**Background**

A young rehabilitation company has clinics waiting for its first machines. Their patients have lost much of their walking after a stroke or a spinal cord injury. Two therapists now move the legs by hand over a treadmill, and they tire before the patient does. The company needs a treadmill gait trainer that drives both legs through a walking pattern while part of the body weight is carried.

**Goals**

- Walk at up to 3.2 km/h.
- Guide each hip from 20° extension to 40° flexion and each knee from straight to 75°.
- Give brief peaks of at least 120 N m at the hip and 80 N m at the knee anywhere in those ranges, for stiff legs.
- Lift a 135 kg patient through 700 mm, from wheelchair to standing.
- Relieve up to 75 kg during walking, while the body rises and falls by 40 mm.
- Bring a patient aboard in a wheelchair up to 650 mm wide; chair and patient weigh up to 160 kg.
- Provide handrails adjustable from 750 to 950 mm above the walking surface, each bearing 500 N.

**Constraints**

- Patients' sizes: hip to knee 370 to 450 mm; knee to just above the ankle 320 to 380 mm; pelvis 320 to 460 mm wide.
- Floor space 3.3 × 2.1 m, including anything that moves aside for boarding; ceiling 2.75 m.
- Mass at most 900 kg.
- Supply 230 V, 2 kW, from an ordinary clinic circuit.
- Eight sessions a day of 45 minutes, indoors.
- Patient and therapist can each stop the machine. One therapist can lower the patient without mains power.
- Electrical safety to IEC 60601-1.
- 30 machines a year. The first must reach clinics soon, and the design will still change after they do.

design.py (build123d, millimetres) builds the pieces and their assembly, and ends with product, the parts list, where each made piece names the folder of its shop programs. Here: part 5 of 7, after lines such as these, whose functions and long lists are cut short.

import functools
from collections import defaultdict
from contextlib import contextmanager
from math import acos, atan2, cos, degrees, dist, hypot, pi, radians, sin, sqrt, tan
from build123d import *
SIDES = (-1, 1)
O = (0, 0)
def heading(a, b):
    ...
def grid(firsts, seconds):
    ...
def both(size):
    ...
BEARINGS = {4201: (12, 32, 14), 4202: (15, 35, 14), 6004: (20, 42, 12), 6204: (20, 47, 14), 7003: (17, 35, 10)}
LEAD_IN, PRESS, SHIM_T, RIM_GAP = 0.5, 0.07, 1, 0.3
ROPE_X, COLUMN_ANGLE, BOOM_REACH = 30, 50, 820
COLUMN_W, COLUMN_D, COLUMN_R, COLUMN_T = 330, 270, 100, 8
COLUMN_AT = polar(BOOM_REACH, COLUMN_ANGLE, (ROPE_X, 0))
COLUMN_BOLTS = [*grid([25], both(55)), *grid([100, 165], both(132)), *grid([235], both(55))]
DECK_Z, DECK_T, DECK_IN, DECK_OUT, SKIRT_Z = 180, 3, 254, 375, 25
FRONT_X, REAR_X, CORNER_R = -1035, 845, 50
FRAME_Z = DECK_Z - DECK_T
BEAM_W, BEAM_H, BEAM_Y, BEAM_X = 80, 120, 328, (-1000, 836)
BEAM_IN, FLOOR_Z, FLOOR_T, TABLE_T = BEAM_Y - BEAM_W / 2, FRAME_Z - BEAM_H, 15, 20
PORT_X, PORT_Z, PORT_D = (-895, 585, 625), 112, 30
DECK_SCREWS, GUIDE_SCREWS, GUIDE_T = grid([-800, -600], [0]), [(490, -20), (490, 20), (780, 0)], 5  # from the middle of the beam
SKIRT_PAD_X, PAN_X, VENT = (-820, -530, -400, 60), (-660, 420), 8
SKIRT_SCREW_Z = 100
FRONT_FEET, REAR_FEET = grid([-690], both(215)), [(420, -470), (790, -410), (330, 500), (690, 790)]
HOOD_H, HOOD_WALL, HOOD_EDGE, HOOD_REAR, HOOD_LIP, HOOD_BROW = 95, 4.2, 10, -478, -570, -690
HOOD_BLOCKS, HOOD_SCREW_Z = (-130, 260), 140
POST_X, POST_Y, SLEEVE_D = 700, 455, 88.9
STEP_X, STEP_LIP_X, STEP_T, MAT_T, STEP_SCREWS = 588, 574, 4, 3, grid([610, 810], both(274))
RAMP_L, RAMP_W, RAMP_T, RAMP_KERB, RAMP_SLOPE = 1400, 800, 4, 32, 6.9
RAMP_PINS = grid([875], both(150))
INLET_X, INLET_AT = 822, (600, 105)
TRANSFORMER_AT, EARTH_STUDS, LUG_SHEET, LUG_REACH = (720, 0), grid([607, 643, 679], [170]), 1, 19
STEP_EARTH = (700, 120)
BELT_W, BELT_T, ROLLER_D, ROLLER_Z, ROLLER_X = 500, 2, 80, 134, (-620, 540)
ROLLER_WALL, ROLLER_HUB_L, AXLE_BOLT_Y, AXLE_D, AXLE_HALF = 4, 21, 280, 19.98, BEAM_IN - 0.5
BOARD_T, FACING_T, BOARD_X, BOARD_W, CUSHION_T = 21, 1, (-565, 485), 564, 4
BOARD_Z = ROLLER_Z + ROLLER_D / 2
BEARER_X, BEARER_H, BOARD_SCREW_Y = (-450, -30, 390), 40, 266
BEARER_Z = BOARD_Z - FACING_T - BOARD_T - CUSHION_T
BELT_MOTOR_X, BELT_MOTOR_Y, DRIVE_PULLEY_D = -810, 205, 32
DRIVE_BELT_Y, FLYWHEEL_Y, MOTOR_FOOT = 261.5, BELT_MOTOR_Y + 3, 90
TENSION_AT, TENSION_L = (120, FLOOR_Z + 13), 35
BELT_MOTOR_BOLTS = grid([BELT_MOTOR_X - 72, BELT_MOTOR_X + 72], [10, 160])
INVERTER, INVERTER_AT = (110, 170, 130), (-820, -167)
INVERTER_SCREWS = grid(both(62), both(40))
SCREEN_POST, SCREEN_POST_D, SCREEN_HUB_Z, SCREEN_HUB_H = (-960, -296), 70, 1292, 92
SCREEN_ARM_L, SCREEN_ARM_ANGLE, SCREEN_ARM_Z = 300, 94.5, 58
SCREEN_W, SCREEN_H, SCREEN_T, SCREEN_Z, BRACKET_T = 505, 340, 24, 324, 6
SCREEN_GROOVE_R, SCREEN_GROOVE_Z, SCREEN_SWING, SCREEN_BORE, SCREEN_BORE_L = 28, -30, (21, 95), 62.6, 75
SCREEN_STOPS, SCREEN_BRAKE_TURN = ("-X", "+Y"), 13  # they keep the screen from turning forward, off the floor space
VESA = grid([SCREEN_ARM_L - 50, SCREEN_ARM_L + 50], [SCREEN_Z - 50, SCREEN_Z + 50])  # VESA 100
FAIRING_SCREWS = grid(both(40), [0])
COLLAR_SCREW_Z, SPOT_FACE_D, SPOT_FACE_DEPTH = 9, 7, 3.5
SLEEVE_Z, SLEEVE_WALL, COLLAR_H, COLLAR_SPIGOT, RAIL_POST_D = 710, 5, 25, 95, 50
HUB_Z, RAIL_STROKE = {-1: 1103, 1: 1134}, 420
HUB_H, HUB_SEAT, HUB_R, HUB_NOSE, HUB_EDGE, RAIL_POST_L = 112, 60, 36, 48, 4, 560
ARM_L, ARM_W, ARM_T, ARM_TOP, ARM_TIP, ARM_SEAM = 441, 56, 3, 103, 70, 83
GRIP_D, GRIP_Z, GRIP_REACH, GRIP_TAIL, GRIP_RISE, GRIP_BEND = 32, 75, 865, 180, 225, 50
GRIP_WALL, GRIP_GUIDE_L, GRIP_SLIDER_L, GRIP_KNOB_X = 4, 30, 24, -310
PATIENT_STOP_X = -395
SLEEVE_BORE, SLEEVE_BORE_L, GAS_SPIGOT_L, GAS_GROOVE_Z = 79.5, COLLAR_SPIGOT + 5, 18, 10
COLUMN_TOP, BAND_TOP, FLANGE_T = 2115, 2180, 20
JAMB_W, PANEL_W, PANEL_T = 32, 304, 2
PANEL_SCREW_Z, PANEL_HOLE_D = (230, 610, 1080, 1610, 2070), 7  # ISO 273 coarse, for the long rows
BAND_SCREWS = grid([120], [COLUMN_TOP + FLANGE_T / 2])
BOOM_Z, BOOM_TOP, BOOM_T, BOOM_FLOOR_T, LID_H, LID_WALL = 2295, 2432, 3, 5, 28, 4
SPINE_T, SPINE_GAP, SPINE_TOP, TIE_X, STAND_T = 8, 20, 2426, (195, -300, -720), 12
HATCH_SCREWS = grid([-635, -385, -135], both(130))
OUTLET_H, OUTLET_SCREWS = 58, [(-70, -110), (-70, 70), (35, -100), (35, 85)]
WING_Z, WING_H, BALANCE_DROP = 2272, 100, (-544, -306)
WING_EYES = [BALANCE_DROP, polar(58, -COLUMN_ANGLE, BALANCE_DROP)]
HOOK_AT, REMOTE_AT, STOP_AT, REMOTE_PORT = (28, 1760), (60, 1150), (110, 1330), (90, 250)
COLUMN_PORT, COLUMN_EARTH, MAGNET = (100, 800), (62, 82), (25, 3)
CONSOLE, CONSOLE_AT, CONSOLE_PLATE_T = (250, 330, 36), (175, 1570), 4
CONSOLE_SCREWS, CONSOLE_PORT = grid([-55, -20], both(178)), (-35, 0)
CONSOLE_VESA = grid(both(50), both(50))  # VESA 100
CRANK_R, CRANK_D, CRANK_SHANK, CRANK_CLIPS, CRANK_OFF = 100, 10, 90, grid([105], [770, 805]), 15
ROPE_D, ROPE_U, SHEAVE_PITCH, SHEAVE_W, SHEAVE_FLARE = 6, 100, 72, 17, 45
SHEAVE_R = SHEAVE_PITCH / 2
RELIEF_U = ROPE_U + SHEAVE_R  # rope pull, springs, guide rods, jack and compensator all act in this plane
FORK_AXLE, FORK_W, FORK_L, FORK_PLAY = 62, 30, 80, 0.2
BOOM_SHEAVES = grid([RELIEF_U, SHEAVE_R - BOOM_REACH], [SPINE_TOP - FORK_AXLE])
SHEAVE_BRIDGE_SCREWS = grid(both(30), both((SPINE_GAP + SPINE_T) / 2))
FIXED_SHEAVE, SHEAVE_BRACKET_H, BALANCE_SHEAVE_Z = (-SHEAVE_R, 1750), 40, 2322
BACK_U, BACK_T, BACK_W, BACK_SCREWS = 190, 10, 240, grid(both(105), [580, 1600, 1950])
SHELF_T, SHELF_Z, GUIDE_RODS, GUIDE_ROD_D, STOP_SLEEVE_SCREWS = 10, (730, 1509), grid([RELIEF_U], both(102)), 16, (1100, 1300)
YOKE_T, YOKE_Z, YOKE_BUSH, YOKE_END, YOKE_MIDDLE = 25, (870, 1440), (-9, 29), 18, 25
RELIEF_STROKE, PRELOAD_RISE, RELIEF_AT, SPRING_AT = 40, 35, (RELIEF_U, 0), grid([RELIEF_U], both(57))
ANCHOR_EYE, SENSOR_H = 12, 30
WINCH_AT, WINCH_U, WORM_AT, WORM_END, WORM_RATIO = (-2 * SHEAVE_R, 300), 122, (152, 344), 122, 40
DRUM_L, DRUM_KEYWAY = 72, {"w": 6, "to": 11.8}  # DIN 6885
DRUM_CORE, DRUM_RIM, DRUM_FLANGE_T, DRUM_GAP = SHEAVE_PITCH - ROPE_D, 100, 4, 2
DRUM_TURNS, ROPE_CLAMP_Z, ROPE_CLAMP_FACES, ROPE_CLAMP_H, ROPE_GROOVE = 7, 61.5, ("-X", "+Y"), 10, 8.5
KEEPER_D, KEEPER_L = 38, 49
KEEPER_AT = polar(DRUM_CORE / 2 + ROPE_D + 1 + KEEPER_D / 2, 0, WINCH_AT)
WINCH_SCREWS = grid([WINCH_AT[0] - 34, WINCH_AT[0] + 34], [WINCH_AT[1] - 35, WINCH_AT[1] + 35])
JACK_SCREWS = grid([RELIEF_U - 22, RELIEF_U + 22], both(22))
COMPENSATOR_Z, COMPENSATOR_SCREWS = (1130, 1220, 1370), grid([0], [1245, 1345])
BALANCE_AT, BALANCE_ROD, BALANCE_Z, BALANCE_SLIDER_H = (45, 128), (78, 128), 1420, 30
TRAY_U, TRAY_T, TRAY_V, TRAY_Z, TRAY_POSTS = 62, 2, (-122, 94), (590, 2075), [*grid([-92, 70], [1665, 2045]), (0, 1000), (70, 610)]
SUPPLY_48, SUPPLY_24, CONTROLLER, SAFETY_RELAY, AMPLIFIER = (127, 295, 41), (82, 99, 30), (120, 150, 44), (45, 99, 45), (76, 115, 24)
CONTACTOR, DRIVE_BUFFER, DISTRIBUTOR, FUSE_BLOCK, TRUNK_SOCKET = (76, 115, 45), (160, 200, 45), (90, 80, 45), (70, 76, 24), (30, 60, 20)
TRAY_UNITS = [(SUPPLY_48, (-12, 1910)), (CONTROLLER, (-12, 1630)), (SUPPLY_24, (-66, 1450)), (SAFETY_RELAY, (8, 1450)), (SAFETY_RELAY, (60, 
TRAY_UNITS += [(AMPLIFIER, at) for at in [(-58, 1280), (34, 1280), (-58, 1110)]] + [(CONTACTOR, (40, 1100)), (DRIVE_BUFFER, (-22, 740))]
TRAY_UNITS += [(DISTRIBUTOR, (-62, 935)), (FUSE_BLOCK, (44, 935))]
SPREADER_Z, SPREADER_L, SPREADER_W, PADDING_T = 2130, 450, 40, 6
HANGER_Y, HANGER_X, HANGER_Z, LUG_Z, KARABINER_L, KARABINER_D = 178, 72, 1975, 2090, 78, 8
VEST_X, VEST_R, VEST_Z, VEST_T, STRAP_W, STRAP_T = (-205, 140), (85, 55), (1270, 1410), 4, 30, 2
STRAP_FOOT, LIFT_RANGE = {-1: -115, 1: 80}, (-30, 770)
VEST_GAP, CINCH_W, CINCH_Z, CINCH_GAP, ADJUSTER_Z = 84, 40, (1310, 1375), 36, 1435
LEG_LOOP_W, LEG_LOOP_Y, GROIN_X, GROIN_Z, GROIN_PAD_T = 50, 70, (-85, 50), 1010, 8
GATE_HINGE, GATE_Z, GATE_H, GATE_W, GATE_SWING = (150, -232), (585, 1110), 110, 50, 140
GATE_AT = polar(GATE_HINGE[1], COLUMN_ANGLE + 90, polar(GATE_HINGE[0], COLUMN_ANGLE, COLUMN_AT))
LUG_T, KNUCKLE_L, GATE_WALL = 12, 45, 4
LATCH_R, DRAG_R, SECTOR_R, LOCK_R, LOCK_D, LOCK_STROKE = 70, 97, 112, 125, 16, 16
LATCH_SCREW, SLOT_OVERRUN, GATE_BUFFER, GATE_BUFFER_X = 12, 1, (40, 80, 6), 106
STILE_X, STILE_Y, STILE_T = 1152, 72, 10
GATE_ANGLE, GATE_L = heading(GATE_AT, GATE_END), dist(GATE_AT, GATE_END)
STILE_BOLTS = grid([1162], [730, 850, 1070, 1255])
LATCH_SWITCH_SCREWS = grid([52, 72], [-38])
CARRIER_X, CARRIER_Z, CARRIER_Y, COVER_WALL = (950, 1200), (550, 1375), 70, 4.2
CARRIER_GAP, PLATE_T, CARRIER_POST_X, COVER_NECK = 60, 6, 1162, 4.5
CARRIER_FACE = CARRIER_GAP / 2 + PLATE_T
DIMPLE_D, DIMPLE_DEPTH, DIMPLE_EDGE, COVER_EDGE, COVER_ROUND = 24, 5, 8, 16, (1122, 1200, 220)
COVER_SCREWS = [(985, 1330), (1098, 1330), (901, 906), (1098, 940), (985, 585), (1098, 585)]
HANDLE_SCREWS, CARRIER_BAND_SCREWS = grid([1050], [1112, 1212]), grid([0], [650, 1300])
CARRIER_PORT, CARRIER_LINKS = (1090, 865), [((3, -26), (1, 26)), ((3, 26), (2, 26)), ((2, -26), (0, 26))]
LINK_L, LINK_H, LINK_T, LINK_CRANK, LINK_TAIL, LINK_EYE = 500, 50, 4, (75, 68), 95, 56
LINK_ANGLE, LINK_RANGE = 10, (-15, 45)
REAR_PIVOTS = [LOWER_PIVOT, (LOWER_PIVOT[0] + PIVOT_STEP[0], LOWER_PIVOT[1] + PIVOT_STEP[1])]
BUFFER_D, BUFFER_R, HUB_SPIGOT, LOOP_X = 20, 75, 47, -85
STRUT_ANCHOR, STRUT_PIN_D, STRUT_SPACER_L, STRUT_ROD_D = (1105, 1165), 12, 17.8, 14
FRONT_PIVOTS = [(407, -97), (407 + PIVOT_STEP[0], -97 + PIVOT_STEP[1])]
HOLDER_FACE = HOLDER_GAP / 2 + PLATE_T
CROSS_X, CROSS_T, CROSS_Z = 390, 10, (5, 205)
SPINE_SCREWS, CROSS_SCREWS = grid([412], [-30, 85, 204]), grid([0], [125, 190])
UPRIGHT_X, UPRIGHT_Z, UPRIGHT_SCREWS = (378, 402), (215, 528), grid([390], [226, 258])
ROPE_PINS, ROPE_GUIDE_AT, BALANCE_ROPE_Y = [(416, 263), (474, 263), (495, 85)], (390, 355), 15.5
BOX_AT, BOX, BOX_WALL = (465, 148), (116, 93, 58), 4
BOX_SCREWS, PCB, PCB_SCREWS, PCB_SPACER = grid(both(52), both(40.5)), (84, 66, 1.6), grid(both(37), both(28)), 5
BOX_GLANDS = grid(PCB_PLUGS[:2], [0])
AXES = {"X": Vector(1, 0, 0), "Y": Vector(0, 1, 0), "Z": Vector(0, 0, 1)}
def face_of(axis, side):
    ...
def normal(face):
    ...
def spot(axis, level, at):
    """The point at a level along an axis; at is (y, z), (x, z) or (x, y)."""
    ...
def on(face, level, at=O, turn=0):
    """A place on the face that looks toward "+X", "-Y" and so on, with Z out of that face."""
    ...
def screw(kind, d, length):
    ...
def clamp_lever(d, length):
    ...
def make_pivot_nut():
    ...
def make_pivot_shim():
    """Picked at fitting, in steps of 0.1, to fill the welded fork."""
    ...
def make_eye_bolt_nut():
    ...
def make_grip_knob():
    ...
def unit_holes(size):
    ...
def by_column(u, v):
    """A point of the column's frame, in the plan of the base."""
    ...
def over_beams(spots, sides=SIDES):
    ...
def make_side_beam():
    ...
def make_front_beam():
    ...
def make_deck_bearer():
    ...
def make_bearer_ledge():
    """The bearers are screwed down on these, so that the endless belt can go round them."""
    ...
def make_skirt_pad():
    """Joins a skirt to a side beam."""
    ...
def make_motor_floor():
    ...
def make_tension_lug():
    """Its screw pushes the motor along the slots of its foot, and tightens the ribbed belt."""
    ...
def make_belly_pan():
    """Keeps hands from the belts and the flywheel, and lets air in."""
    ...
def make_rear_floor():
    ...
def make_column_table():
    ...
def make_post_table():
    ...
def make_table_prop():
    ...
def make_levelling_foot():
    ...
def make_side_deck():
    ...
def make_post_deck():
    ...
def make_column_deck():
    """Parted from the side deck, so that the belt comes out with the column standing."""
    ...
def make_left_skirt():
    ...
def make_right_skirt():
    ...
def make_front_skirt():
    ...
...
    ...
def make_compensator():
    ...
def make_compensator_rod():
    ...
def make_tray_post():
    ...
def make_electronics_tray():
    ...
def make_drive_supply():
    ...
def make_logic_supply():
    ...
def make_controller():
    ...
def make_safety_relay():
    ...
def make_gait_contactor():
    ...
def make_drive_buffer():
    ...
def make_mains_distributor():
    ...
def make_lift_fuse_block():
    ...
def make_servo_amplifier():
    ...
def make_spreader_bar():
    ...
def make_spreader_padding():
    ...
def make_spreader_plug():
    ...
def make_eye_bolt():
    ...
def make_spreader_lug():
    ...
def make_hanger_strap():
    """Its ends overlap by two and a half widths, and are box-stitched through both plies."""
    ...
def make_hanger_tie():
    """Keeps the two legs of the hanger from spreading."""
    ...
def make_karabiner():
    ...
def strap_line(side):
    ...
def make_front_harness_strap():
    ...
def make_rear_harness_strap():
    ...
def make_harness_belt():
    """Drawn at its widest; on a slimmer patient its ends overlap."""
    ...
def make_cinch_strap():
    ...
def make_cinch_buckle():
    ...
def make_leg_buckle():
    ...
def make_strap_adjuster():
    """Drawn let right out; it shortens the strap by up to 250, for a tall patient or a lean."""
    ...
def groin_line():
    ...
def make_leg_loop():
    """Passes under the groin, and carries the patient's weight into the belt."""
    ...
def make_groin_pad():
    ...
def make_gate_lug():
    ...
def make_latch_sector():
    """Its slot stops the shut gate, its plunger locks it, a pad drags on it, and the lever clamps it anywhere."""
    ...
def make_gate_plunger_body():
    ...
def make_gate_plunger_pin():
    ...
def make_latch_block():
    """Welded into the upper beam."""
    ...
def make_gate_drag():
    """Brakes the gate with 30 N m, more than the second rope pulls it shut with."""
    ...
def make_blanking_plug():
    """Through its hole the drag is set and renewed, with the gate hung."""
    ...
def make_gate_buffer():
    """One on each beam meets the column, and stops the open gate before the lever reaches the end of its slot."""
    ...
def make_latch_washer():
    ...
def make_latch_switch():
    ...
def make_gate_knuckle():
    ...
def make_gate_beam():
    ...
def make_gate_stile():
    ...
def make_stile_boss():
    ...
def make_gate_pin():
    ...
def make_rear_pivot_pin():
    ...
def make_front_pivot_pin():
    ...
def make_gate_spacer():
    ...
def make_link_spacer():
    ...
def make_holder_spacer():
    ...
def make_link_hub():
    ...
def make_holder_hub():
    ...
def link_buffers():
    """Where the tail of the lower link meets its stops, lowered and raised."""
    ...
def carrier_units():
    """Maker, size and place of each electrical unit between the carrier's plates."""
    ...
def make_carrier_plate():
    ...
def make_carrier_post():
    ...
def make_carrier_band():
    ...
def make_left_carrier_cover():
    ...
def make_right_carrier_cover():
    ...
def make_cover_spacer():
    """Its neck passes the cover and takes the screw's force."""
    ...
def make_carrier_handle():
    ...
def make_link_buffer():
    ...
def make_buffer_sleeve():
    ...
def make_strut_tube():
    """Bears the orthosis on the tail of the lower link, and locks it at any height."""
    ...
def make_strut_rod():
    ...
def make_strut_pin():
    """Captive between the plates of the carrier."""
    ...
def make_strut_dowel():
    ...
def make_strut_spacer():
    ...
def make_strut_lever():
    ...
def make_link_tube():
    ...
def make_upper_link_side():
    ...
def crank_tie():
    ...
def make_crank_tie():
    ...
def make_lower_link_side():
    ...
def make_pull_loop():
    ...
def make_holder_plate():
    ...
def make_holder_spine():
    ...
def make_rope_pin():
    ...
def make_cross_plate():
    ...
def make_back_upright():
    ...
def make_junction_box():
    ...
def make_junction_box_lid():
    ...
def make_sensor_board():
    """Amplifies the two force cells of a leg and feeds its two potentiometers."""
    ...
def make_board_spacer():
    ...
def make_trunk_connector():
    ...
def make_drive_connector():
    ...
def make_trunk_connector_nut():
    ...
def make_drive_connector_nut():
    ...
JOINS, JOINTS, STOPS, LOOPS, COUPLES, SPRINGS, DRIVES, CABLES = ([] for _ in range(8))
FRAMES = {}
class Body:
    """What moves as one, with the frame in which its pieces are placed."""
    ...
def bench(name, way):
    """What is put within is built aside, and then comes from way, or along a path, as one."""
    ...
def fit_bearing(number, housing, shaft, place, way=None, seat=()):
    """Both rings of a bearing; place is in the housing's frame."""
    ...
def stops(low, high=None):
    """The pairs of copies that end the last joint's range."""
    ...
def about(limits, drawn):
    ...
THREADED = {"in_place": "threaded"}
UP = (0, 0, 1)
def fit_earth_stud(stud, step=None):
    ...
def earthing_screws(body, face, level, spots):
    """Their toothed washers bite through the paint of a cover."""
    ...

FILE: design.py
def build_base(frame):
    floor = frame.put(make_rear_floor, Pos(0, 0, FLOOR_Z))
    middle = FLOOR_Z + BEAM_H / 2
    beams = [frame.put(make_side_beam, Pos(0, side * BEAM_Y, middle), weld=floor) for side in SIDES]
    front = frame.put(make_front_beam, Pos(BEAM_X[0] + BEAM_W / 2, 0, middle) * Rot(0, 0, 90), weld=beams)
    motor_floor = frame.put(make_motor_floor, Pos(0, 0, FLOOR_Z), "-X", weld=[*beams, front])
    frame.put(make_tension_lug, Pos(BELT_MOTOR_X + MOTOR_FOOT + 10, 0, 0), weld=motor_floor)
    frame.put(make_belly_pan, Pos(0, 0, FLOOR_Z), "-Z", weld=beams)
    for turn, beam in zip((180, 0), beams):
        for x in BEARER_X:
            frame.put(make_bearer_ledge, Pos(x, 0, BEARER_Z - BEARER_H) * Rot(0, 0, turn), weld=beam)
    for x, turn in zip(ROLLER_X, (180, 0)):
        for side, beam in zip(SIDES, beams):
            frame.put(make_axle_cradle, Pos(x, side * AXLE_BOLT_Y, ROLLER_Z) * Rot(0, 0, turn), weld=beam)
    props = [frame.put(make_table_prop, on("+Z", FLOOR_Z, by_column(*at), COLUMN_ANGLE), weld=floor) for at in ((30, 115), (175, 75), (175, -75))]
    tables = [frame.put(make_post_table, Pos(0, 0, FRAME_Z), weld=beams[0]), frame.put(make_column_table, Pos(0, 0, FRAME_Z), weld=[beams[1], *props])]
    for side, table in zip(SIDES, tables):
        frame.put(make_rail_sleeve, Pos(POST_X, side * POST_Y, SLEEVE_Z), weld=[table, floor])
    frame.put(make_screen_socket, Pos(*SCREEN_POST, FRAME_Z), weld=[beams[0], front])
    pads = [[frame.put(make_skirt_pad, Pos(x, 0, 0) * Rot(0, 0, turn), weld=beam) for x in SKIRT_PAD_X] for turn, beam in zip((180, 0), beams)]
    skirts = [frame.put(make, weld=to) for make, to in ((make_left_skirt, pads[0]), (make_front_skirt, pads[1][:2]), (make_right_skirt, pads[1][2:]))]
    frame.each(screw("Button", 5, 6), "-Y", -DECK_OUT, [(SKIRT_PAD_X[-1], SKIRT_SCREW_Z)])
    frame.put(make_post_deck, Pos(0, 0, DECK_Z), weld=skirts[0])
    frame.put(make_column_deck, Pos(0, 0, DECK_Z), weld=skirts[2])
    for at in FRONT_FEET + REAR_FEET:
        frame.put(make_levelling_foot, Pos(*at, 0), "-Z")
    frame.put(make_transformer, Pos(*TRANSFORMER_AT, FLOOR_Z))
    frame.each(screw("Cap", 8, 80), "+Z", FLOOR_Z + 68, [TRANSFORMER_AT])
    for at in EARTH_STUDS:
        fit_earth_stud(frame.within(Pos(*at, FLOOR_Z)))
    outer_wall = BEAM_IN + BEAM_W - 6
    for x, y in zip((*PORT_X, PORT_X[2]), (BEAM_IN, outer_wall, outer_wall, BEAM_IN)):
        frame.put(make_cable_grommet, on("-Y", y, (x, PORT_Z)), press=beams[1])
    inverter = frame.within(Pos(*INVERTER_AT, FLOOR_Z))
    inverter.put(make_inverter)
    inverter.each(screw("Button", 4, 10), "+Z", 3, INVERTER_SCREWS)
    frame.each(screw("Cap", 8, TENSION_L), "+X", BELT_MOTOR_X + MOTOR_FOOT + TENSION_L, [TENSION_AT])


def fit_roller(frame, name, x, right_hub):
    roller = Body(name, Pos(x, 0, ROLLER_Z))
    with bench(name, (0, -1, 0)):
        tube = roller.put(make_roller_tube, on("+Y", 0))
        hubs = [roller.put(make, on(face_of("Y", side), side * BELT_W / 2), weld=tube) for side, make in zip(SIDES, (make_roller_hub, right_hub))]
        frame.put(make_roller_axle, roller.frame, "+Y")
        for side, hub in zip(SIDES, hubs):
            end = on(face_of("Y", side), side * (BELT_W / 2 + ROLLER_HUB_L))
            fit_bearing(6204, roller, frame, end * Pos(0, 0, -BEARINGS[6204][2]), seat=hub)
            frame.put(make_pivot_shim, roller.frame * end)
    frame.joint("hinge", name, roller, axis="+Y")
    return tube, hubs[1]


def build_treadmill(frame):
    with bench("belt cassette", UP):
        belt = frame.put(make_running_belt, Pos(0, 0, ROLLER_Z))
        with bench("running deck", (0, -1, 0)):
            board = frame.put(make_running_deck, Pos(0, 0, BOARD_Z - FACING_T))
            frame.put(make_deck_facing, Pos(0, 0, BOARD_Z), glue=board)
            for x in BEARER_X:
                frame.put(make_deck_cushion, Pos(x, 0, BEARER_Z), "-Z")
                frame.put(make_deck_bearer, Pos(x, 0, BEARER_Z - BEARER_H / 2) * Rot(0, 0, 90), "-Z")
        front, pulley = fit_roller(frame, "front roller", ROLLER_X[0], make_drive_hub)
        rear, _ = fit_roller(frame, "rear roller", ROLLER_X[1], make_roller_hub)
        drive_belt = frame.put(make_drive_belt, Pos(0, DRIVE_BELT_Y, ROLLER_Z), "+Y")
    frame.each(screw("Cap", 6, 70), "+Z", BOARD_Z - FACING_T - 7, grid(BEARER_X, both(BOARD_SCREW_Y)))
    for x, out in zip(ROLLER_X, SIDES):
        for y in both(AXLE_BOLT_Y):
            frame.put(screw("Cap", 8, 45), on(face_of("X", out), x + out * 34, (y, ROLLER_Z)), step=frame.path((out * 50, 0, 0), (0, 0, 120)))

    rotor = Body("belt motor", Pos(BELT_MOTOR_X, BELT_MOTOR_Y, ROLLER_Z))
    with bench("belt drive", frame.path((0, -25, 0), (0, 0, 300))):
        motor = frame.put(make_belt_motor, rotor.frame)
        shaft = rotor.put(make_belt_motor_rotor, on("+Y", 0), "with")
        flywheel = rotor.put(make_flywheel, on("+Y", FLYWHEEL_Y - BELT_MOTOR_Y, turn=180))
        rotor.each(screw("Set", 6, 12), "+Z", 20, [(0, 11)])
    frame.each(screw("Cap", 8, 20), "+Z", FLOOR_Z + 6, BELT_MOTOR_BOLTS)
    frame.joint("hinge", "belt motor", rotor, axis="+Y")
    COUPLES.append({"follows": "rear roller", "drive": "front roller", "between": [rear, front], "belt": belt})
    COUPLES.append({"follows": "belt motor", "drive": "front roller", "between": [flywheel, pulley], "belt": drive_belt})
    # 7.5 N m through 2.5:1; 1240 degrees a second is 3.2 km/h
    DRIVES.append({"joint": "front roller", "by": [motor, shaft], "rated": 18, "peak": 27, "speed": 1240})


def build_decks(frame):
    with bench("step", UP):
        step = frame.put(make_step, Pos(0, 0, FLOOR_Z))
        for make, x in ((make_step_bulkhead, STEP_X + 2), (make_step_wall, REAR_X - 2 - STEP_T)):
            frame.put(make, Pos(x, 0, FLOOR_Z), "-Z", weld=step)
        frame.put(make_cable_grommet, on("-Y", BELT_W / 2 - STEP_T, (PORT_X[2], PORT_Z)), press=step)
        fit_earth_stud(frame.within(on("-Y", BELT_W / 2 - STEP_T, STEP_EARTH, 180)))
    frame.each(make_earth_lock_washer, "+Z", FLOOR_Z + STEP_T, STEP_SCREWS)
    frame.each(screw("Cap", 6, 16), "+Z", FLOOR_Z + STEP_T + LUG_SHEET, STEP_SCREWS)
    frame.put(make_step_mat, Pos(0, 0, BOARD_Z + BELT_T), glue=step)
    for turn in (180, 0):
        frame.put(make_side_deck, Pos(0, 0, DECK_Z - DECK_T / 2) * Rot(turn, 0, 0), "+Z")
    frame.put(make_left_wheel_guide, Pos(0, 0, DECK_Z))
    frame.put(make_right_wheel_guide, Pos(0, 0, DECK_Z))
    earthing_screws(frame, "+Z", DECK_Z, over_beams(DECK_SCREWS))
    frame.each(screw("Sunk", 6, 16), "+Z", DECK_Z + GUIDE_T, over_beams(GUIDE_SCREWS))
    inlet = frame.within(on("+X", INLET_X, INLET_AT))
    inlet.put(make_mains_inlet)
    inlet.each(screw("Button", 3, 10), "+Z", 4, grid(both(41), [0]))
    frame.each(screw("Cap", 8, 12), "+Z", FLOOR_Z, RAMP_PINS)
    x, z = ramp_head()
    slope = Pos(x, 0, z) * Rot(0, RAMP_SLOPE, 0)
    with bench("ramp", UP):
        ramp = frame.put(make_ramp, slope)
        ribs = [frame.put(make_ramp_rib, Pos(x, y, 0), "-Z", weld=ramp) for y in (*both(220), *both(RAMP_W / 2 - 15))]
        frame.put(make_ramp_hook_bar, Pos(0, 0, FLOOR_Z), "-Z", weld=ribs[:2], rests="Rear floor-1")
        frame.put(make_ramp_mat, slope * Pos(0, 0, RAMP_T), glue=ramp)


def build_screen(frame):
    post, top = frame.within(Pos(*SCREEN_POST, 0)), DECK_Z + HOOD_H
    tube = post.put(make_screen_post, Pos(0, 0, SCREEN_HUB_Z) * Rot(0, 0, SCREEN_BRAKE_TURN))
    post.each(screw("Set", 8, 12), "+X", SCREEN_POST_D / 2 + 12, grid([0], [FRAME_Z + 30, FRAME_Z + 65]))
    post.put(make_post_fairing)
    post.each(screw("Sunk", 4, 12), "+Z", top, FAIRING_SCREWS)
    post.put(make_screen_collar, Pos(0, 0, top))
    post.each(screw("Set", 5, 8), "+Y", SCREEN_POST_D / 2 + 8, [(0, top + COLLAR_SCREW_Z)])
    with bench("hood", UP):
        hood = frame.put(make_hood, Pos(0, 0, DECK_Z))
        for y in HOOD_BLOCKS:
            frame.put(make_hood_block, Pos(FRONT_X + DECK_T, y, HOOD_SCREW_Z), "-Z", glue=hood)
    frame.each(screw("Button", 5, 16), "-X", FRONT_X, grid(HOOD_BLOCKS, [HOOD_SCREW_Z]))
    arm, foot = Body("screen arm", Pos(*SCREEN_POST, SCREEN_HUB_Z) * Rot(0, 0, SCREEN_ARM_ANGLE)), SCREEN_ARM_Z + 32
    with bench("screen arm", UP):
        hub = arm.put(make_screen_hub)
        reach = arm.put(make_screen_arm, way="+X", weld=hub)
        arm.put(make_screen_knuckle, Pos(SCREEN_ARM_L, 0, foot), "+X", weld=reach)
        pegs = [arm.put(screw("Set", 4, 10), on(face, (SCREEN_GROOVE_R + 2.6) * sum(normal(face)), (0, SCREEN_GROOVE_Z))) for face in SCREEN_STOPS]
        arm.put(make_screen_bracket)
        arm.each(screw("Cap", 6, 16), "+Z", foot + BRACKET_T, grid([SCREEN_ARM_L - 8, SCREEN_ARM_L + 16], [0]))
    brake, = post.within(Rot(0, 0, SCREEN_BRAKE_TURN)).each(screw("Set", 4, 10), "-X", -SCREEN_GROOVE_R - 10, [(0, SCREEN_HUB_Z + SCREEN_GROOVE_Z)])
    arm.put(make_monitor, way="-Y")
    arm.put(make_monitor_panel, way="with")
    arm.each(screw("Button", 4, 12), "+Y", SCREEN_T + BRACKET_T, VESA)
    frame.joint("hinge", "screen", arm, range=about(SCREEN_SWING, SCREEN_ARM_ANGLE), holds_by=[brake, hub])
    stops((pegs[0], brake), (pegs[1], brake))


def build_handrail(frame, side, name):
    post, top = frame.within(Pos(POST_X, side * POST_Y, 0)), SLEEVE_Z + COLLAR_H
    post.put(make_sleeve_collar, Pos(0, 0, DECK_Z))
    post.each(screw("Set", 5, 8), "+Y", SLEEVE_D / 2 + 8, [(0, DECK_Z + COLLAR_SCREW_Z)])
    rail = Body(f"{name} rail", post.frame * Pos(0, 0, HUB_Z[side]))
    grip = Body(f"{name} grip", rail.frame * Pos(0, 0, GRIP_Z))
    gas_rod = post.put(make_gas_spring_rod, Pos(0, 0, FLOOR_Z))
    gas_tube = rail.put(make_gas_spring_tube, Pos(0, 0, HUB_SEAT), "with")
    with bench(rail.name, UP):
        hub = rail.put(make_rail_hub)
        tube = rail.put(make_rail_post, way="-Z", weld=hub)
        arm = rail.put(make_rail_arm, way="-X", weld=hub)
        rail.put(make_rail_cheek, way="+Y", weld=[arm, hub])
        guides = [rail.put(make_grip_guide, Pos(x, 0, GRIP_Z), "-Z", weld=arm) for x in (-ARM_L, GRIP_KNOB_X - GRIP_GUIDE_L / 2)]
        slider = grip.put(make_grip_slider, Pos(-GRIP_TAIL, 0, 0), "-Z")
        bar = grip.put(make_grip, way="-X")
        grip.each(screw("Set", 8, 20), "-Z", -GRIP_D / 2 - 15, [(-GRIP_TAIL - GRIP_SLIDER_L / 2, 0)])
        grip.put(make_grip_plug, Pos(-GRIP_REACH, 0, GRIP_RISE), press=bar)
        knob = rail.put(make_grip_knob, on("-Z", GRIP_Z - GRIP_D / 2 - 35, (GRIP_KNOB_X, 0)))
        guide = post.put(make_post_guide, Pos(0, 0, SLEEVE_Z), step={"from": [0, 0, -1], "travel": RAIL_POST_L})
        key = post.put(make_rail_key, Pos(0, 0, SLEEVE_Z), "-X")
    post.each(screw("Button", 5, 12), "+Y", SLEEVE_D / 2, grid([0], [SLEEVE_Z - 25, SLEEVE_Z - 70]))
    rail.put(make_release_button, Pos(0, 0, HUB_H - 6))
    rail.each(screw("Set", 6, 16), "+X", 4 + 16, [(0, HUB_SEAT + GAS_GROOVE_Z)], rail.path((50, 0, 0), (0, -side * 300, 0)))
    if side > 0:
        stick_on(rail.within(Pos(PATIENT_STOP_X, 0, ARM_TOP)), make_patient_stop, arm)
    frame.joint("slide", rail.name, rail, range=about((top, top + RAIL_STROKE), HUB_Z[side]), holds_by=[gas_rod, gas_tube])
    stops((hub, guide), (tube, key))
    reach = (GRIP_KNOB_X + GRIP_GUIDE_L / 2 + GRIP_SLIDER_L, -HUB_NOSE)
    rail.joint("slide", grip.name, grip, (-ARM_L, 0, 0), "+X", range=about(reach, -GRIP_TAIL), holds_by=[knob, bar])
    stops((slider, guides[1]), (slider, hub))


COLUMN = Pos(*COLUMN_AT, 0) * Rot(0, 0, COLUMN_ANGLE)


def fit_sheave(holder, name, place, axle, way):
    """A sheave at place, and its shoulder screw from +Z of that place."""
    sheave = Body(name, holder.frame * place)
    still, half = holder.within(place), BEARINGS[4201][2] / 2
    with bench(name, holder.way(way)):
        fit_bearing(4201, sheave, holder, Pos(0, 0, -half), seat=sheave.put(make_sheave))
        for side in SIDES:
            still.put(make_sheave_spacer, on(face_of("Z", side), side * half))
    holder.put(axle, place * Pos(0, 0, SPINE_GAP / 2 + SPINE_T * (axle is make_sheave_axle)))
    holder.joint("hinge", name, sheave)


def stick_on(wall, make, steel):
    with bench(make.title, wall.way("+Z")):
        case = wall.put(make)
        wall.put(make_magnet, way="-Z", glue=case, magnet=steel)


def hook_spring(spring, below, above):
    SPRINGS.append({"copy": spring, "from": [below.name, below.point(0, 0, ANCHOR_EYE)], "to": [above.name, above.point(0, 0, -ANCHOR_EYE)]})


def build_relief_unit(column):
    lower, upper = (Body(name, COLUMN * Pos(0, 0, z)) for name, z in zip(("preload plate", "relief plate"), YOKE_Z))
    back = column.put(make_relief_backplate)
    shelves = [column.put(make, Pos(0, 0, z), "-X", weld=back) for make, z in zip((make_lower_shelf, make_upper_shelf), SHELF_Z)]
    hanger = column.within(Pos(0, FIXED_SHEAVE[0], FIXED_SHEAVE[1] + FORK_AXLE))
    hanger.put(make_sheave_bracket, way="-X", weld=back)
    bushes = []
    with bench("spring slides", column.way("-X")):
        column.each(make_relief_guide_rod, "+Z", 0, GUIDE_RODS)
        sleeves = column.each(make_stop_sleeve, "+Z", 0, GUIDE_RODS)
        column.each(screw("Set", 5, 8), "-X", RELIEF_U - GUIDE_ROD_D / 2 - 8, grid([v for _, v in GUIDE_RODS], STOP_SLEEVE_SCREWS))
        for body, make, side in ((lower, make_lower_spring_plate, -1), (upper, make_upper_spring_plate, 1)):
            with bench(body.name, (0, 0, side)):
                plate = body.put(make)
                bushes.append(body.each(make_spring_plate_bush, "+Z", 0, GUIDE_RODS, press=plate)[0])
    for side, level in zip(SIDES, SHELF_Z):
        column.each(screw("Cap", 8, 20), face_of("Z", side), level + side * SHELF_T, GUIDE_RODS)
    lower.each(make_spring_anchor, "+Z", YOKE_T, SPRING_AT)
    upper.each(make_spring_anchor, "-Z", 0, SPRING_AT)
    for at in SPRING_AT:
        # Each spring is stretched and hooked into its eyes
        spring = column.put(make_relief_spring, Pos(*at, YOKE_Z[0] + YOKE_T + ANCHOR_EYE), "-X")
        hook_spring(spring, lower.within(Pos(*at, YOKE_T)), upper.within(Pos(*at, 0)))

    under = SHELF_Z[0] - SHELF_T
    spindle = Body("preload spindle", COLUMN * Pos(*RELIEF_AT, under))
    jack = column.put(make_preload_jack, Pos(0, 0, under), "-Z")
    lead_screw = spindle.put(make_preload_spindle, way="with")
    nut = lower.put(make_preload_nut, Pos(*RELIEF_AT, 0), "with")
    for at in JACK_SCREWS:
        column.put(screw("Sunk", 6, 20), Pos(*at, SHELF_Z[0]), step=column.path((0, 0, 25), (-150, 0, 0)))
    case = column.put(make_compensator, step=column.path((0, 0, -15), (-200, 0, 0)))
    rod = upper.put(make_compensator_rod, Pos(*RELIEF_AT, 0), "with")
    column.each(screw("Cap", 8, 20), "+X", BACK_U + BACK_T, COMPENSATOR_SCREWS)
    upper.put(make_relief_sensor, Pos(*RELIEF_AT, YOKE_T))
    upper.put(make_sheave_fork, on("+Z", YOKE_T + SENSOR_H, RELIEF_AT, 90))
    fit_sheave(upper, "moving sheave", on("-Y", 0, (RELIEF_U, YOKE_T + SENSOR_H + FORK_AXLE)), make_sheave_axle, "+Z")
    fork = hanger.put(make_sheave_fork, on("-Z", 0, (ROPE_U, 0)))
    hanger.each(screw("Cap", 10, 55), "+Z", SHEAVE_BRACKET_H, [(ROPE_U, 0)], glue=fork)
    fit_sheave(column, "fixed sheave", on("-X", ROPE_U, FIXED_SHEAVE), make_sheave_axle, "-Y")

    winch, hand_shaft = Body("winch", COLUMN * on("-X", WINCH_U, WINCH_AT)), Body("winch worm", COLUMN * on("+Y", 0, WORM_AT))
    motor = column.put(make_winch_gear_motor, way="-X")
    shaft = winch.put(make_winch_shaft, way="with")
    worm = hand_shaft.put(make_winch_worm, way="with")
    column.each(screw("Cap", 8, 20), "+X", BACK_U + BACK_T, WINCH_SCREWS)
    with bench("winch drum", winch.way("+Z")):
        drum = winch.put(make_winch_drum, Pos(0, 0, DRUM_GAP))
        for out in map(normal, ROPE_CLAMP_FACES):
            saddle = winch.within(Plane(out * DRUM_CORE / 2 + (0, 0, DRUM_GAP + ROPE_CLAMP_Z), AXES["Z"].cross(out), out).location)
            saddle.put(make_rope_clamp)
            saddle.each(screw("Cap", 6, 20), "+Z", ROPE_CLAMP_H, [O])
    winch.put(make_drum_washer, Pos(0, 0, DRUM_GAP + DRUM_L))
    winch.each(screw("Cap", 6, 16), "+Z", DRUM_GAP + DRUM_L + 2, [O])
    column.put(make_rope_keeper, on("-X", WINCH_U, KEEPER_AT), "+Y")
    column.each(screw("Cap", 8, 60), "-X", WINCH_U - KEEPER_L, [KEEPER_AT])
    column.each(make_tray_post, "-X", BACK_U, TRAY_POSTS)
    column.each(screw("Cap", 6, 20), "+X", BACK_U + BACK_T, TRAY_POSTS)

    column.joint("hinge", "winch", winch)  # its limit switches end it after 3.5 turns
    column.joint("hinge", "winch worm", hand_shaft, (0, 0, WINCH_AT[0]))
    COUPLES.append({"follows": "winch worm", "drive": "winch", "ratio": WORM_RATIO, "between": [worm, shaft], "unit": True})
    column.joint("slide", "relief", upper, (*GUIDE_RODS[0], 0), range=both(RELIEF_STROKE))
    stops((bushes[1], sleeves[0]), (bushes[1], shelves[1]))
    column.joint("slide", "preload", lower, (*GUIDE_RODS[0], 0), range=[SHELF_Z[0] - YOKE_Z[0] - YOKE_BUSH[0], PRELOAD_RISE])
    stops((bushes[0], shelves[0]), (bushes[0], sleeves[0]))
    column.joint("hinge", "preload spindle", spindle)
    COUPLES.append({"follows": "preload spindle", "drive": "preload", "ratio": -360 / 4, "between": [lead_screw, nut], "unit": True})
    COUPLES.append({"follows": "lift", "drive": "winch", "ratio": pi * SHEAVE_PITCH / 360, "drum": drum})
    DRIVES.append({"joint": "winch", "by": [motor, shaft], "rated": 60, "peak": 110, "speed": 64, "brake": True})
    DRIVES.append({"joint": "relief", "by": [case, rod], "rated": 600, "peak": 1500, "speed": 250})
    # The jack has no brake: its thread locks itself
    DRIVES.append({"joint": "preload", "by": [jack, lead_screw], "rated": 2500, "peak": 3500, "speed": 6, "brake": True})


def build_column(column):
    with bench("column", UP):
        shell = column.put(make_column_shell)
        for z in sorted({z for _, z in BACK_SCREWS}):
            column.put(make_column_rung, Pos(0, 0, z), "-X", weld=shell)
        column.put(make_column_foot, Pos(0, 0, DECK_Z), "-X", weld=shell)
        column.put(make_column_head, Pos(0, 0, COLUMN_TOP - FLANGE_T), "-X", weld=shell)
        for v in both(jamb_y()):
            column.put(make_column_jamb, Pos(0, v, 0), "-X", weld=shell)
        lugs = [z + step for z in GATE_Z for step in (-SHIM_T - LUG_T, GATE_H + SHIM_T)]
        for make, z in zip((make_gate_lug, make_gate_lug, make_latch_sector, make_gate_lug), lugs):
            column.put(make, Pos(*GATE_HINGE, z), "-Y", weld=shell)
    for at in COLUMN_BOLTS:
        column.put(screw("Cap", 12, 40), Pos(*at, DECK_Z + FLANGE_T), step=column.path((0, 0, 60), (0, -at[1], 0), (-400, 0, 0)))
    column.put(make_stop_button, on("+Y", COLUMN_W / 2, STOP_AT))
    column.put(make_stop_button_nut, on("-Y", COLUMN_W / 2 - COLUMN_T, STOP_AT), step=column.path((0, -100, 0), (-400, 0, 0)))
    fit_earth_stud(column.within(on("+Z", DECK_Z + FLANGE_T, COLUMN_EARTH, 180)), column.path((0, 0, 25), (-300, 0, 0)))
    with bench("relief unit", column.path((-400, 0, 0))):
        build_relief_unit(column)
    column.each(screw("Cap", 8, 20), "-X", BACK_U, BACK_SCREWS)
    balancer = Body("balancer", COLUMN * Pos(*BALANCE_AT, BALANCE_Z))
    foot = DECK_Z + FLANGE_T
    column.each(make_spring_anchor, "+Z", foot, [BALANCE_AT])
    with bench("balancer", column.path((0, -34, 0), (-300, 0, 0))):
        balancer.put(make_balance_slider)
        balancer.each(make_spring_anchor, "-Z", 0, [O])
        balancer.each(make_spring_anchor, "+Z", BALANCE_SLIDER_H, [O])
    column.put(make_balance_rod, Pos(*BALANCE_ROD, 0))
    spring = column.put(make_balance_spring, Pos(*BALANCE_AT, foot + ANCHOR_EYE), step=column.path((-10, 0, 0), (0, -60, 0), (-300, 0, 0)))
    hook_spring(spring, column.within(Pos(*BALANCE_AT, foot)), balancer)
    column.joint("slide", "balancer", balancer, (dist(BALANCE_AT, BALANCE_ROD), 0, 0))
    units = {SUPPLY_48: make_drive_supply, SUPPLY_24: make_logic_supply, CONTROLLER: make_controller, SAFETY_RELAY: make_safety_relay}
    units |= {CONTACTOR: make_gait_contactor, DRIVE_BUFFER: make_drive_buffer, DISTRIBUTOR: make_mains_distributor, FUSE_BLOCK: make_lift_fuse_block}
    with bench("electronics", column.way("-X")):
        column.put(make_electronics_tray)
        for size, at in TRAY_UNITS:
            column.unit(units.get(size, make_servo_amplifier), size, on("-X", TRAY_U, at, 180), TRAY_T, 8)
    column.each(screw("Button", 6, 10), "-X", TRAY_U, TRAY_POSTS)
    for side, at in zip(SIDES, (COLUMN_PORT, REMOTE_PORT)):
        column.put(make_cable_grommet, on(face_of("Y", side), side * COLUMN_W / 2, at), press=shell)
    column.put(make_screw_hook, on("-Y", -COLUMN_W / 2, HOOK_AT))
    stick_on(column.within(on("+Y", COLUMN_W / 2, REMOTE_AT, 180)), make_hand_control, shell)
    console = column.within(on("+Y", COLUMN_W / 2, CONSOLE_AT))
    with bench("console", column.way("+Y")):
        case = console.put(make_console, Pos(0, 0, CONSOLE_PLATE_T))
        console.put(make_console_glass, Pos(0, 0, CONSOLE_PLATE_T), "with", glue=case)
        console.put(make_console_plate, way="-Z")
        console.each(screw("Sunk", 4, 12), "-Z", 0, CONSOLE_VESA)
    console.each(screw("Button", 5, 12), "+Z", CONSOLE_PLATE_T, CONSOLE_SCREWS)
    clips = column.each(make_crank_clip, "+Y", COLUMN_W / 2, CRANK_CLIPS)
    column.each(screw("Button", 4, 10), "+Y", COLUMN_W / 2 + 2, CRANK_CLIPS)
    column.put(make_lowering_crank, Pos(CRANK_CLIPS[0][0], COLUMN_W / 2 + CRANK_OFF, CRANK_CLIPS[0][1] - 28), "+Y", clamp=clips)

def build_boom(column):
    stands = [Pos(*at, BALANCE_SHEAVE_Z) * Rot(0, 0, balance_heading()) * Pos(along, 0, 0) for at, along in ((BALANCE_AT, SHEAVE_R), (BALANCE_DROP, -SHEAVE_R))]
    stands[0] *= Rot(0, 0, 180)
    with bench("boom", UP):
        foot = column.put(make_boom_foot, Pos(0, 0, COLUMN_TOP))
        spines = [column.put(make, Pos(0, side * (SPINE_GAP + SPINE_T) / 2, 0), weld=foot) for side, make in zip(SIDES, (make_near_spine, make_far_spine))]
        column.put(make_boom_sheave_stand, stands[0], weld=foot)
        floor = column.put(make_boom_floor, Pos(0, 0, BOOM_Z), "-Z", weld=spines)
        shell = column.put(make_boom_shell, way="+X", weld=floor)
        column.put(make_boom_throat, way="-Z", weld=[shell, floor])
        column.put(make_boom_nose, weld=[shell, floor])
        column.each(make_boom_tie, "+Z", SPINE_TOP, grid(TIE_X, [0]), weld=spines)
        wall = column.put(make_wing_wall, Pos(0, 0, WING_Z), "-Y", weld=shell)
        wing = column.put(make_wing_floor, Pos(0, 0, WING_Z), "-Z", weld=wall)
        column.put(make_wing_sheave_stand, stands[1], weld=wing)
    column.each(screw("Cap", 12, 40), "+Z", COLUMN_TOP + FLANGE_T, COLUMN_BOLTS)
    column.each(make_fairlead, "-Z", BOOM_Z, [from_rope(0, 0)])
    column.each(make_fairlead, "-Z", WING_Z, WING_EYES)
    for name, at in zip(("head sheave", "nose sheave"), BOOM_SHEAVES):
        bridge = column.within(Pos(at[0], 0, SPINE_TOP))
        with bench(f"{name} block", UP):
            fork = bridge.put(make_sheave_fork, on("-Z", 0, turn=-90))
            fit_sheave(column, name, on("-Y", 0, at), make_sheave_axle, "-Z")
            bridge.put(make_sheave_bridge)
            bridge.each(screw("Cap", 10, 25), "+Z", SPINE_T, [O], glue=fork)
        bridge.each(screw("Cap", 5, 16), "+Z", SPINE_T, SHEAVE_BRIDGE_SCREWS)
    for name, place in zip(("balance sheave", "wing sheave"), stands):
        fit_sheave(column, name, place * on("+Y", 0), make_sheave_stud, "+Z")
    column.put(make_wing_lid, Pos(0, 0, WING_Z + WING_H - BOOM_T))
    column.each(screw("Button", 5, 12), "+Z", WING_Z + WING_H, wing_lid_screws())
    column.put(make_boom_lid, Pos(0, 0, BOOM_TOP))
    column.each(screw("Button", 5, 12), "+Z", BOOM_TOP + LID_H, grid(TIE_X, both(90)))
    column.put(make_boom_hatch, Pos(0, 0, BOOM_Z), "-Z")
    column.each(screw("Button", 5, 12), "-Z", BOOM_Z - PANEL_T, HATCH_SCREWS)
    outlet = Body(column.name, Pos(ROPE_X, 0, BOOM_Z))
    outlet.put(make_outlet_liner, on("-Z", -OUTLET_H), glue=outlet.put(make_rope_outlet, way="-Z"))
    outlet.each(screw("Cap", 5, 12), "-Z", -6, OUTLET_SCREWS, outlet.path((0, 0, -2 * OUTLET_H)))
    column.put(make_column_band, way="+X")
    for side in SIDES:
        column.each(screw("Button", 4, 10), face_of("Y", side), side * COLUMN_W / 2, BAND_SCREWS)
    column.put(make_service_panel, step=column.path((-5, 0, 0), (0, 600, 0)))
    column.each(screw("Button", 6, 10), "-X", -PANEL_T, grid(both(jamb_y()), PANEL_SCREW_Z[1:]))
    earthing_screws(column, "-X", -PANEL_T, grid(both(jamb_y()), PANEL_SCREW_Z[:1]))


def build_vest(lift):
    belt, cinches = lift.put(make_harness_belt), []
    for z in CINCH_Z:
        catch = lift.put(make_cinch_buckle, Pos(VEST_X[0] + STRAP_T / 2, 0, z) * Rot(90, 0, 90), "-X")
        cinches.append(lift.put(make_cinch_strap, Pos(0, 0, z), step=THREADED, sew=belt, clamp=catch))
    for y in both(LEG_LOOP_Y):
        catch = lift.put(make_leg_buckle, Pos(groin_line()[0][0] + STRAP_T / 2, y, VEST_Z[0] - 26) * Rot(0, 0, 90), "-X")
        loop = lift.put(make_leg_loop, Pos(0, y, 0), step=THREADED, sew=belt, clamp=catch)
        lift.put(make_groin_pad, Pos(0, y, 0), glue=loop)
    return cinches


def build_harness(frame):
    lift = Body("spreader", Pos(ROPE_X, 0, 0))
    with bench("harness", (-1, 0, 0)):
        bar = lift.put(make_spreader_bar, Pos(0, 0, SPREADER_Z))
        lugs = [lift.put(make_spreader_lug, Pos(0, y, LUG_Z), "-Z", weld=bar) for y in both(HANGER_Y)]
        for side in SIDES:
            lift.put(make_spreader_plug, on(face_of("Y", side), side * SPREADER_L / 2, (0, SPREADER_Z)), press=bar)
        lift.put(make_spreader_padding, Pos(0, 0, SPREADER_Z), glue=bar)
        lift.put(make_eye_bolt, Pos(0, 0, SPREADER_Z + SPREADER_W / 2))
        lift.put(make_eye_bolt_nut, on("-Z", SPREADER_Z - SPREADER_W / 2))
        with bench("vest", (0, 0, -1)):
            cinches = build_vest(lift)
        for y, lug in zip(both(HANGER_Y), lugs):
            karabiners = [lift.put(make_karabiner, Pos(x, y, HANGER_Z), "-Y") for x in both(HANGER_X)]
            # The straps aren't knotted, but sewn shut round lugs and karabiners
            hanger = lift.put(make_hanger_strap, Pos(0, y, 0), step=THREADED, tie=[lug, *karabiners])
            lift.put(make_hanger_tie, Pos(0, y, 0), "-X", sew=hanger)
            for side, karabiner, strap in zip(SIDES, karabiners, (make_front_harness_strap, make_rear_harness_strap)):
                foot, head = strap_line(side)
                on_strap = Pos(spot("Y", y, foot)) * Rot(0, 90 - heading(foot, head), 0) * Pos(0, 0, ADJUSTER_Z - foot[1])
                adjuster = lift.put(make_strap_adjuster, on_strap, face_of("X", side))
                lift.put(strap, Pos(0, y, 0), step=THREADED, tie=karabiner, sew=cinches, clamp=adjuster)
    frame.joint("cord", "lift", lift, (0, 0, BOOM_SHEAVES[1][1]), "-Z", range=LIFT_RANGE)


LINK_FRAMES = [Pos(x, 0, z) * Rot(0, LINK_ANGLE, 0) for x, z in REAR_PIVOTS]
PELVIS = Pos((LINK_FRAMES[0] * Pos(-LINK_L, 0, 0)).position - spot("Y", 0, FRONT_PIVOTS[0]))


def fit_pair(housing, shaft, axis, ends, at, seat, spacer):
    """Two 6004 bearings in the ends of a hub, with the spacer between them and a shim outside each."""
    on_pin = Body(shaft.name, housing.frame)
    for side, level in zip(SIDES, ends):
        face = face_of(axis, side)
        if side > 0:
            on_pin.put(spacer, on(face, sum(ends) / 2, at))
        fit_bearing(6004, housing, shaft, on(face, level - side * BEARINGS[6004][2], at), seat=seat)
        on_pin.put(make_pivot_shim, on(face, level, at))


def pin_through(body, make, half, at):
    body.put(make, on("-Y", -half, at))
    body.put(make_pivot_nut, on("+Y", half, at), step=body.path((0, 70, 0)))


def build_gate(frame, gate, pelvis):
    arm, post = Body(gate.name, Pos(*GATE_AT, 0) * Rot(0, 0, GATE_ANGLE)), frame.within(Pos(*GATE_AT, 0) * Rot(0, 0, GATE_ANGLE))
    with bench("gate", arm.way("+X")):
        stile = gate.put(make_gate_stile)
        gate.each(make_stile_boss, "-Y", STILE_Y, STILE_BOLTS, weld=stile)
        beams = [arm.put(make_gate_beam, Pos(0, 0, z), "-X", weld=stile) for z in GATE_Z]
        block = arm.put(make_latch_block, Pos(0, 0, GATE_Z[1] + GATE_WALL), "-X", weld=beams[1])
        knuckles = [arm.put(make_gate_knuckle, Pos(0, 0, z), "-X", weld=beam) for z, beam in zip(GATE_Z, beams)]
        for z, knuckle in zip(GATE_Z, knuckles):
            fit_pair(arm, frame, "Z", (z, z + GATE_H), O, knuckle, make_gate_spacer)
    for z in GATE_Z:
        middle, half = z + GATE_H / 2, GATE_H / 2 + SHIM_T + LUG_T
        post.put(make_gate_pin, on("+Z", middle + half), step=post.path((0, 0, 170), (0, 500, 0)))
        post.put(make_pivot_nut, on("-Z", middle - half), step=post.path((0, 0, -25), (0, 500, 0)))
    arm.put(make_gate_drag, Pos(DRAG_R, 0, GATE_Z[1] - SHIM_T), step=arm.path((0, 0, GATE_H + 60), (0, 500, 0)))
    for z, beam in zip(GATE_Z, beams):
        arm.put(make_blanking_plug, Pos(DRAG_R, 0, z + GATE_H), step=arm.path((0, 0, 40), (0, 500, 0)), press=beam)
        buffer = arm.put(make_gate_buffer, on("+Y", GATE_W / 2, (GATE_BUFFER_X, z + GATE_H / 2)), glue=beam)
    arm.put(make_latch_washer, Pos(LATCH_R, 0, GATE_Z[1] - SHIM_T), "+Y")
    lever = arm.put(clamp_lever(LATCH_SCREW, 32), on("-Z", GATE_Z[1] - SHIM_T - LUG_T, (LATCH_R, 0), 110))
    knob = Body("gate plunger", post.frame * on("-Z", GATE_Z[1] - SHIM_T - LUG_T, (LOCK_R, 0)))
    barrel = Body(frame.name, knob.frame).put(make_gate_plunger_body)
    pin = knob.put(make_gate_plunger_pin, way="with")
    frame.joint("slide", knob.name, knob, range=[0, LOCK_STROKE], holds_by=[pin, barrel])
    post.put(make_latch_switch, Pos(0, 0, GATE_Z[1] - SHIM_T))
    post.each(screw("Button", 4, 20), "+Z", GATE_Z[1] - SHIM_T + 12, LATCH_SWITCH_SCREWS)
    frame.joint("hinge", "gate", arm, (0, 0, GATE_Z[1]), range=[0, GATE_SWING], holds_by=[pin, block], after=PARKED | {knob.name: LOCK_STROKE})
    stops((lever, "Latch sector-1"), (buffer, "Column shell-1"))

    with bench("carrier", gate.path((0, -60, 0), (1200, 0, 0))):
        upright = gate.put(make_carrier_post)
        plates = [gate.put(make_carrier_plate, Pos(0, side * (CARRIER_FACE - PLATE_T / 2), 0), face_of("Y", side), weld=upright) for side in SIDES]
        gate.put(make_cable_grommet, on("+Y", CARRIER_FACE, CARRIER_PORT), press=plates[1])
        for make, size, place in sorted(carrier_units(), key=lambda unit: -unit[2].position.X):
            gate.put(make, place, "-X")
            gate.within(place).each(screw("Button", 4, 12), "-Z", -PLATE_T, unit_holes(size))
        build_links(gate, pelvis, plates)
        gate.put(make_carrier_band, way="+X")
        gate.each(screw("Button", 5, 12), "+X", CARRIER_X[1], CARRIER_BAND_SCREWS)
        for side in SIDES:
            fit_carrier_cover(gate, side)
    gate.each(screw("Cap", 10, 65), "+Y", STILE_Y + STILE_T, STILE_BOLTS)


def pin_strut(body, pin, at, half, wall, way, **joins):
    for side in SIDES:
        body.put(make_strut_spacer, on(face_of("Y", -side), side * half, at), way)
    body.put(pin, on("+Y", -half - wall, at), **joins)


def fit_strut(gate, link):
    start, end = spot("Y", 0, STRUT_ANCHOR), Vector(link.point(LINK_TAIL, 0, 0))
    frame = Plane(start, AXES["Y"].cross(end - start), end - start).location
    tube, rod = Body("strut tube", frame), Body("strut rod", frame * Pos(0, 0, (end - start).length))
    pair = [tube.put(make_strut_tube, way="-Z"), rod.put(make_strut_rod, way="with")]
    pin_strut(link, make_strut_pin, (LINK_TAIL, 0), LINK_H / 2, LINK_T, "+X")
    gate.joint("hinge", tube.name, tube, axis="+Y")
    tube.joint("slide", rod.name, Body(rod.name, frame), (0, 0, 180), holds_by=pair)
    LOOPS.append({"between": [rod.name, link.name], "at": list(end), "axis": [0, 1, 0]})
    return pair


def build_links(gate, pelvis, plates):
    links, sides = [Body(name, frame) for name, frame in zip(("lower link", "upper link"), LINK_FRAMES)], []
    face = LINK_H / 2 + LINK_T
    for link, make, rise, at in zip(links, (make_lower_link_side, make_upper_link_side), (0, LINK_CRANK[1]), REAR_PIVOTS):
        with bench(link.name, link.way("-X")):
            sides.append(link.put(make, Pos(0, LINK_T / 2 - face, 0)))
            tube = link.put(make_link_tube, Pos(0, 0, rise), "+Y", weld=sides[-1])
            hub = link.put(make_link_hub, on("+Y", 0), weld=sides[-1])
            link.put(make, Pos(0, face - LINK_T / 2, 0), "+Y", weld=[tube, hub])
            fit_pair(link, gate, "Y", both(face), O, hub, make_link_spacer)
            if link is links[0]:
                strut = fit_strut(gate, link)
        pin_through(gate, make_rear_pivot_pin, CARRIER_FACE, at)
    links[1].put(make_crank_tie, Pos(spot("Y", 0, crank_tie())), "-X")
    pin_strut(gate, make_strut_dowel, STRUT_ANCHOR, CARRIER_GAP / 2, PLATE_T - 1, "-X", press=plates)
    buffers = []
    for name, at in zip(("upper buffer", "lower buffer"), link_buffers()):
        with bench(name, links[0].way("-X")):
            core = gate.put(make_link_buffer, Pos(spot("Y", 0, at)))
            buffers.append(gate.put(make_buffer_sleeve, Pos(spot("Y", 0, at)), "+Y", glue=core))
    for side in SIDES:
        links[1].each(screw("Button", 6, 10), face_of("Y", side), side * face, [crank_tie()])
        gate.each(screw("Cap", 6, 16), face_of("Y", side), side * CARRIER_FACE, link_buffers())
    links[0].put(make_pull_loop, on("-Y", -face, (LOOP_X, 0), LINK_ANGLE))
    links[0].each(screw("Button", 5, 12), "-Y", -face - STRAP_T, [(LOOP_X, 0)])
    links[0].put(make_strut_lever, Pos(LOOP_X, face, 0), "+Y")
    links[0].each(screw("Cap", 5, 20), "+Y", face + 14, [(LOOP_X, 0)])
    gate.joint("hinge", "parallelogram", links[0], axis="+Y", range=about(LINK_RANGE, LINK_ANGLE), after=FOLDED, holds_by=strut)
    stops((sides[0], buffers[0]), (sides[0], buffers[1]))
    gate.joint("hinge", "upper link", links[1], axis="+Y")
    links[0].joint("hinge", "pelvis level", pelvis, tuple(spot("Y", 0, FRONT_PIVOTS[0])), "+Y")
    LOOPS.append({"between": [links[1].name, pelvis.name], "at": links[1].point(-LINK_L, 0, 0), "axis": [0, 1, 0]})
    # The rope follows the sine of the angle: this is its mean rate
    COUPLES.append({"follows": "balancer", "drive": "pelvis level", "ratio": 0.94 * radians(LINK_L), "cable": True})


def fit_carrier_cover(gate, side):
    face, under = face_of("Y", side), CARRIER_Y - DIMPLE_DEPTH - COVER_WALL
    with bench(f"carrier cover {face}", (0, side, 0)):
        cover = gate.put(make_left_carrier_cover if side < 0 else make_right_carrier_cover)
        gate.each(make_cover_spacer, face_of("Y", -side), side * under, COVER_SCREWS, glue=cover)
        if side < 0:
            gate.put(make_carrier_handle, on(face, -CARRIER_Y, (HANDLE_SCREWS[0][0], HANDLE_SCREWS[0][1] + 50)))
            gate.each(screw("Button", 6, 16), "+Y", COVER_WALL - CARRIER_Y, HANDLE_SCREWS)
    gate.each(screw("Button", 6, 35), face, side * (under + COVER_NECK), COVER_SCREWS)


def build_orthosis(pelvis):
    plate = Pos(0, HOLDER_FACE - PLATE_T / 2, 0)
    with bench("orthosis", pelvis.path((-150, 0, 0), (-600, -200, 0), (0, -800, 0))):
        pelvis.put(make_holder_plate, plate.inverse())
        hubs = pelvis.each(make_holder_hub, "+Y", 0, FRONT_PIVOTS)
        pelvis.put(make_holder_spine, way="+Y")
        pelvis.put(make_back_upright, way="+Y")
        for at in ROPE_PINS:
            pelvis.put(make_rope_pin, Pos(spot("Y", 0, at)), "+Y")
        pelvis.put(make_holder_plate, plate, "+Y")
        for side in SIDES:
            pelvis.each(screw("Button", 6, 16), face_of("Y", side), side * HOLDER_FACE, SPINE_SCREWS + UPRIGHT_SCREWS + ROPE_PINS)
        for name, hub, at in zip(("lower link", "upper link"), hubs, FRONT_PIVOTS):
            fit_pair(pelvis, FRAMES[name], "Y", both(HOLDER_FACE), at, hub, make_holder_spacer)
        pelvis.put(make_cross_plate, way="-X")
        pelvis.each(screw("Cap", 8, 30), "-X", CROSS_X, CROSS_SCREWS)
        fit_boxes(pelvis)
        build_pads(pelvis)
        for side, name in LEGS.items():
            build_leg(pelvis, side, name)
    for name in ("lower link", "upper link"):
        pin_through(FRAMES[name], make_front_pivot_pin, LINK_H / 2 + LINK_T, (-LINK_L, 0))


def fit_boxes(pelvis):
    for side in SIDES:
        wall = pelvis.within(on(face_of("Y", side), side * HOLDER_FACE, BOX_AT))
        box = pelvis.within(Pos(spot("Y", side * (HOLDER_FACE + BOX[2] / 2), BOX_AT)))
        wall.each(make_board_spacer, "+Z", 0, PCB_SCREWS)
        wall.put(make_sensor_board, Pos(0, 0, PCB_SPACER))
        wall.each(screw("Cap", 3, 12), "+Z", PCB_SPACER + PCB[2], PCB_SCREWS)
        with bench(f"{LEGS[side]} junction box", (0, side, 0)):
            box.put(make_junction_box)
            box.each(make_trunk_connector, "+X", BOX[0] / 2, [O])
            box.each(make_trunk_connector_nut, "-X", BOX[0] / 2 - BOX_WALL, [O])
            box.each(make_drive_connector, "-Z", -BOX[1] / 2, BOX_GLANDS)
            box.each(make_drive_connector_nut, "+Z", BOX_WALL - BOX[1] / 2, BOX_GLANDS)
        wall.put(make_junction_box_lid, Pos(0, 0, BOX[2]))
        wall.each(screw("Cap", 4, 65), "+Z", BOX[2] + 2, BOX_SCREWS)
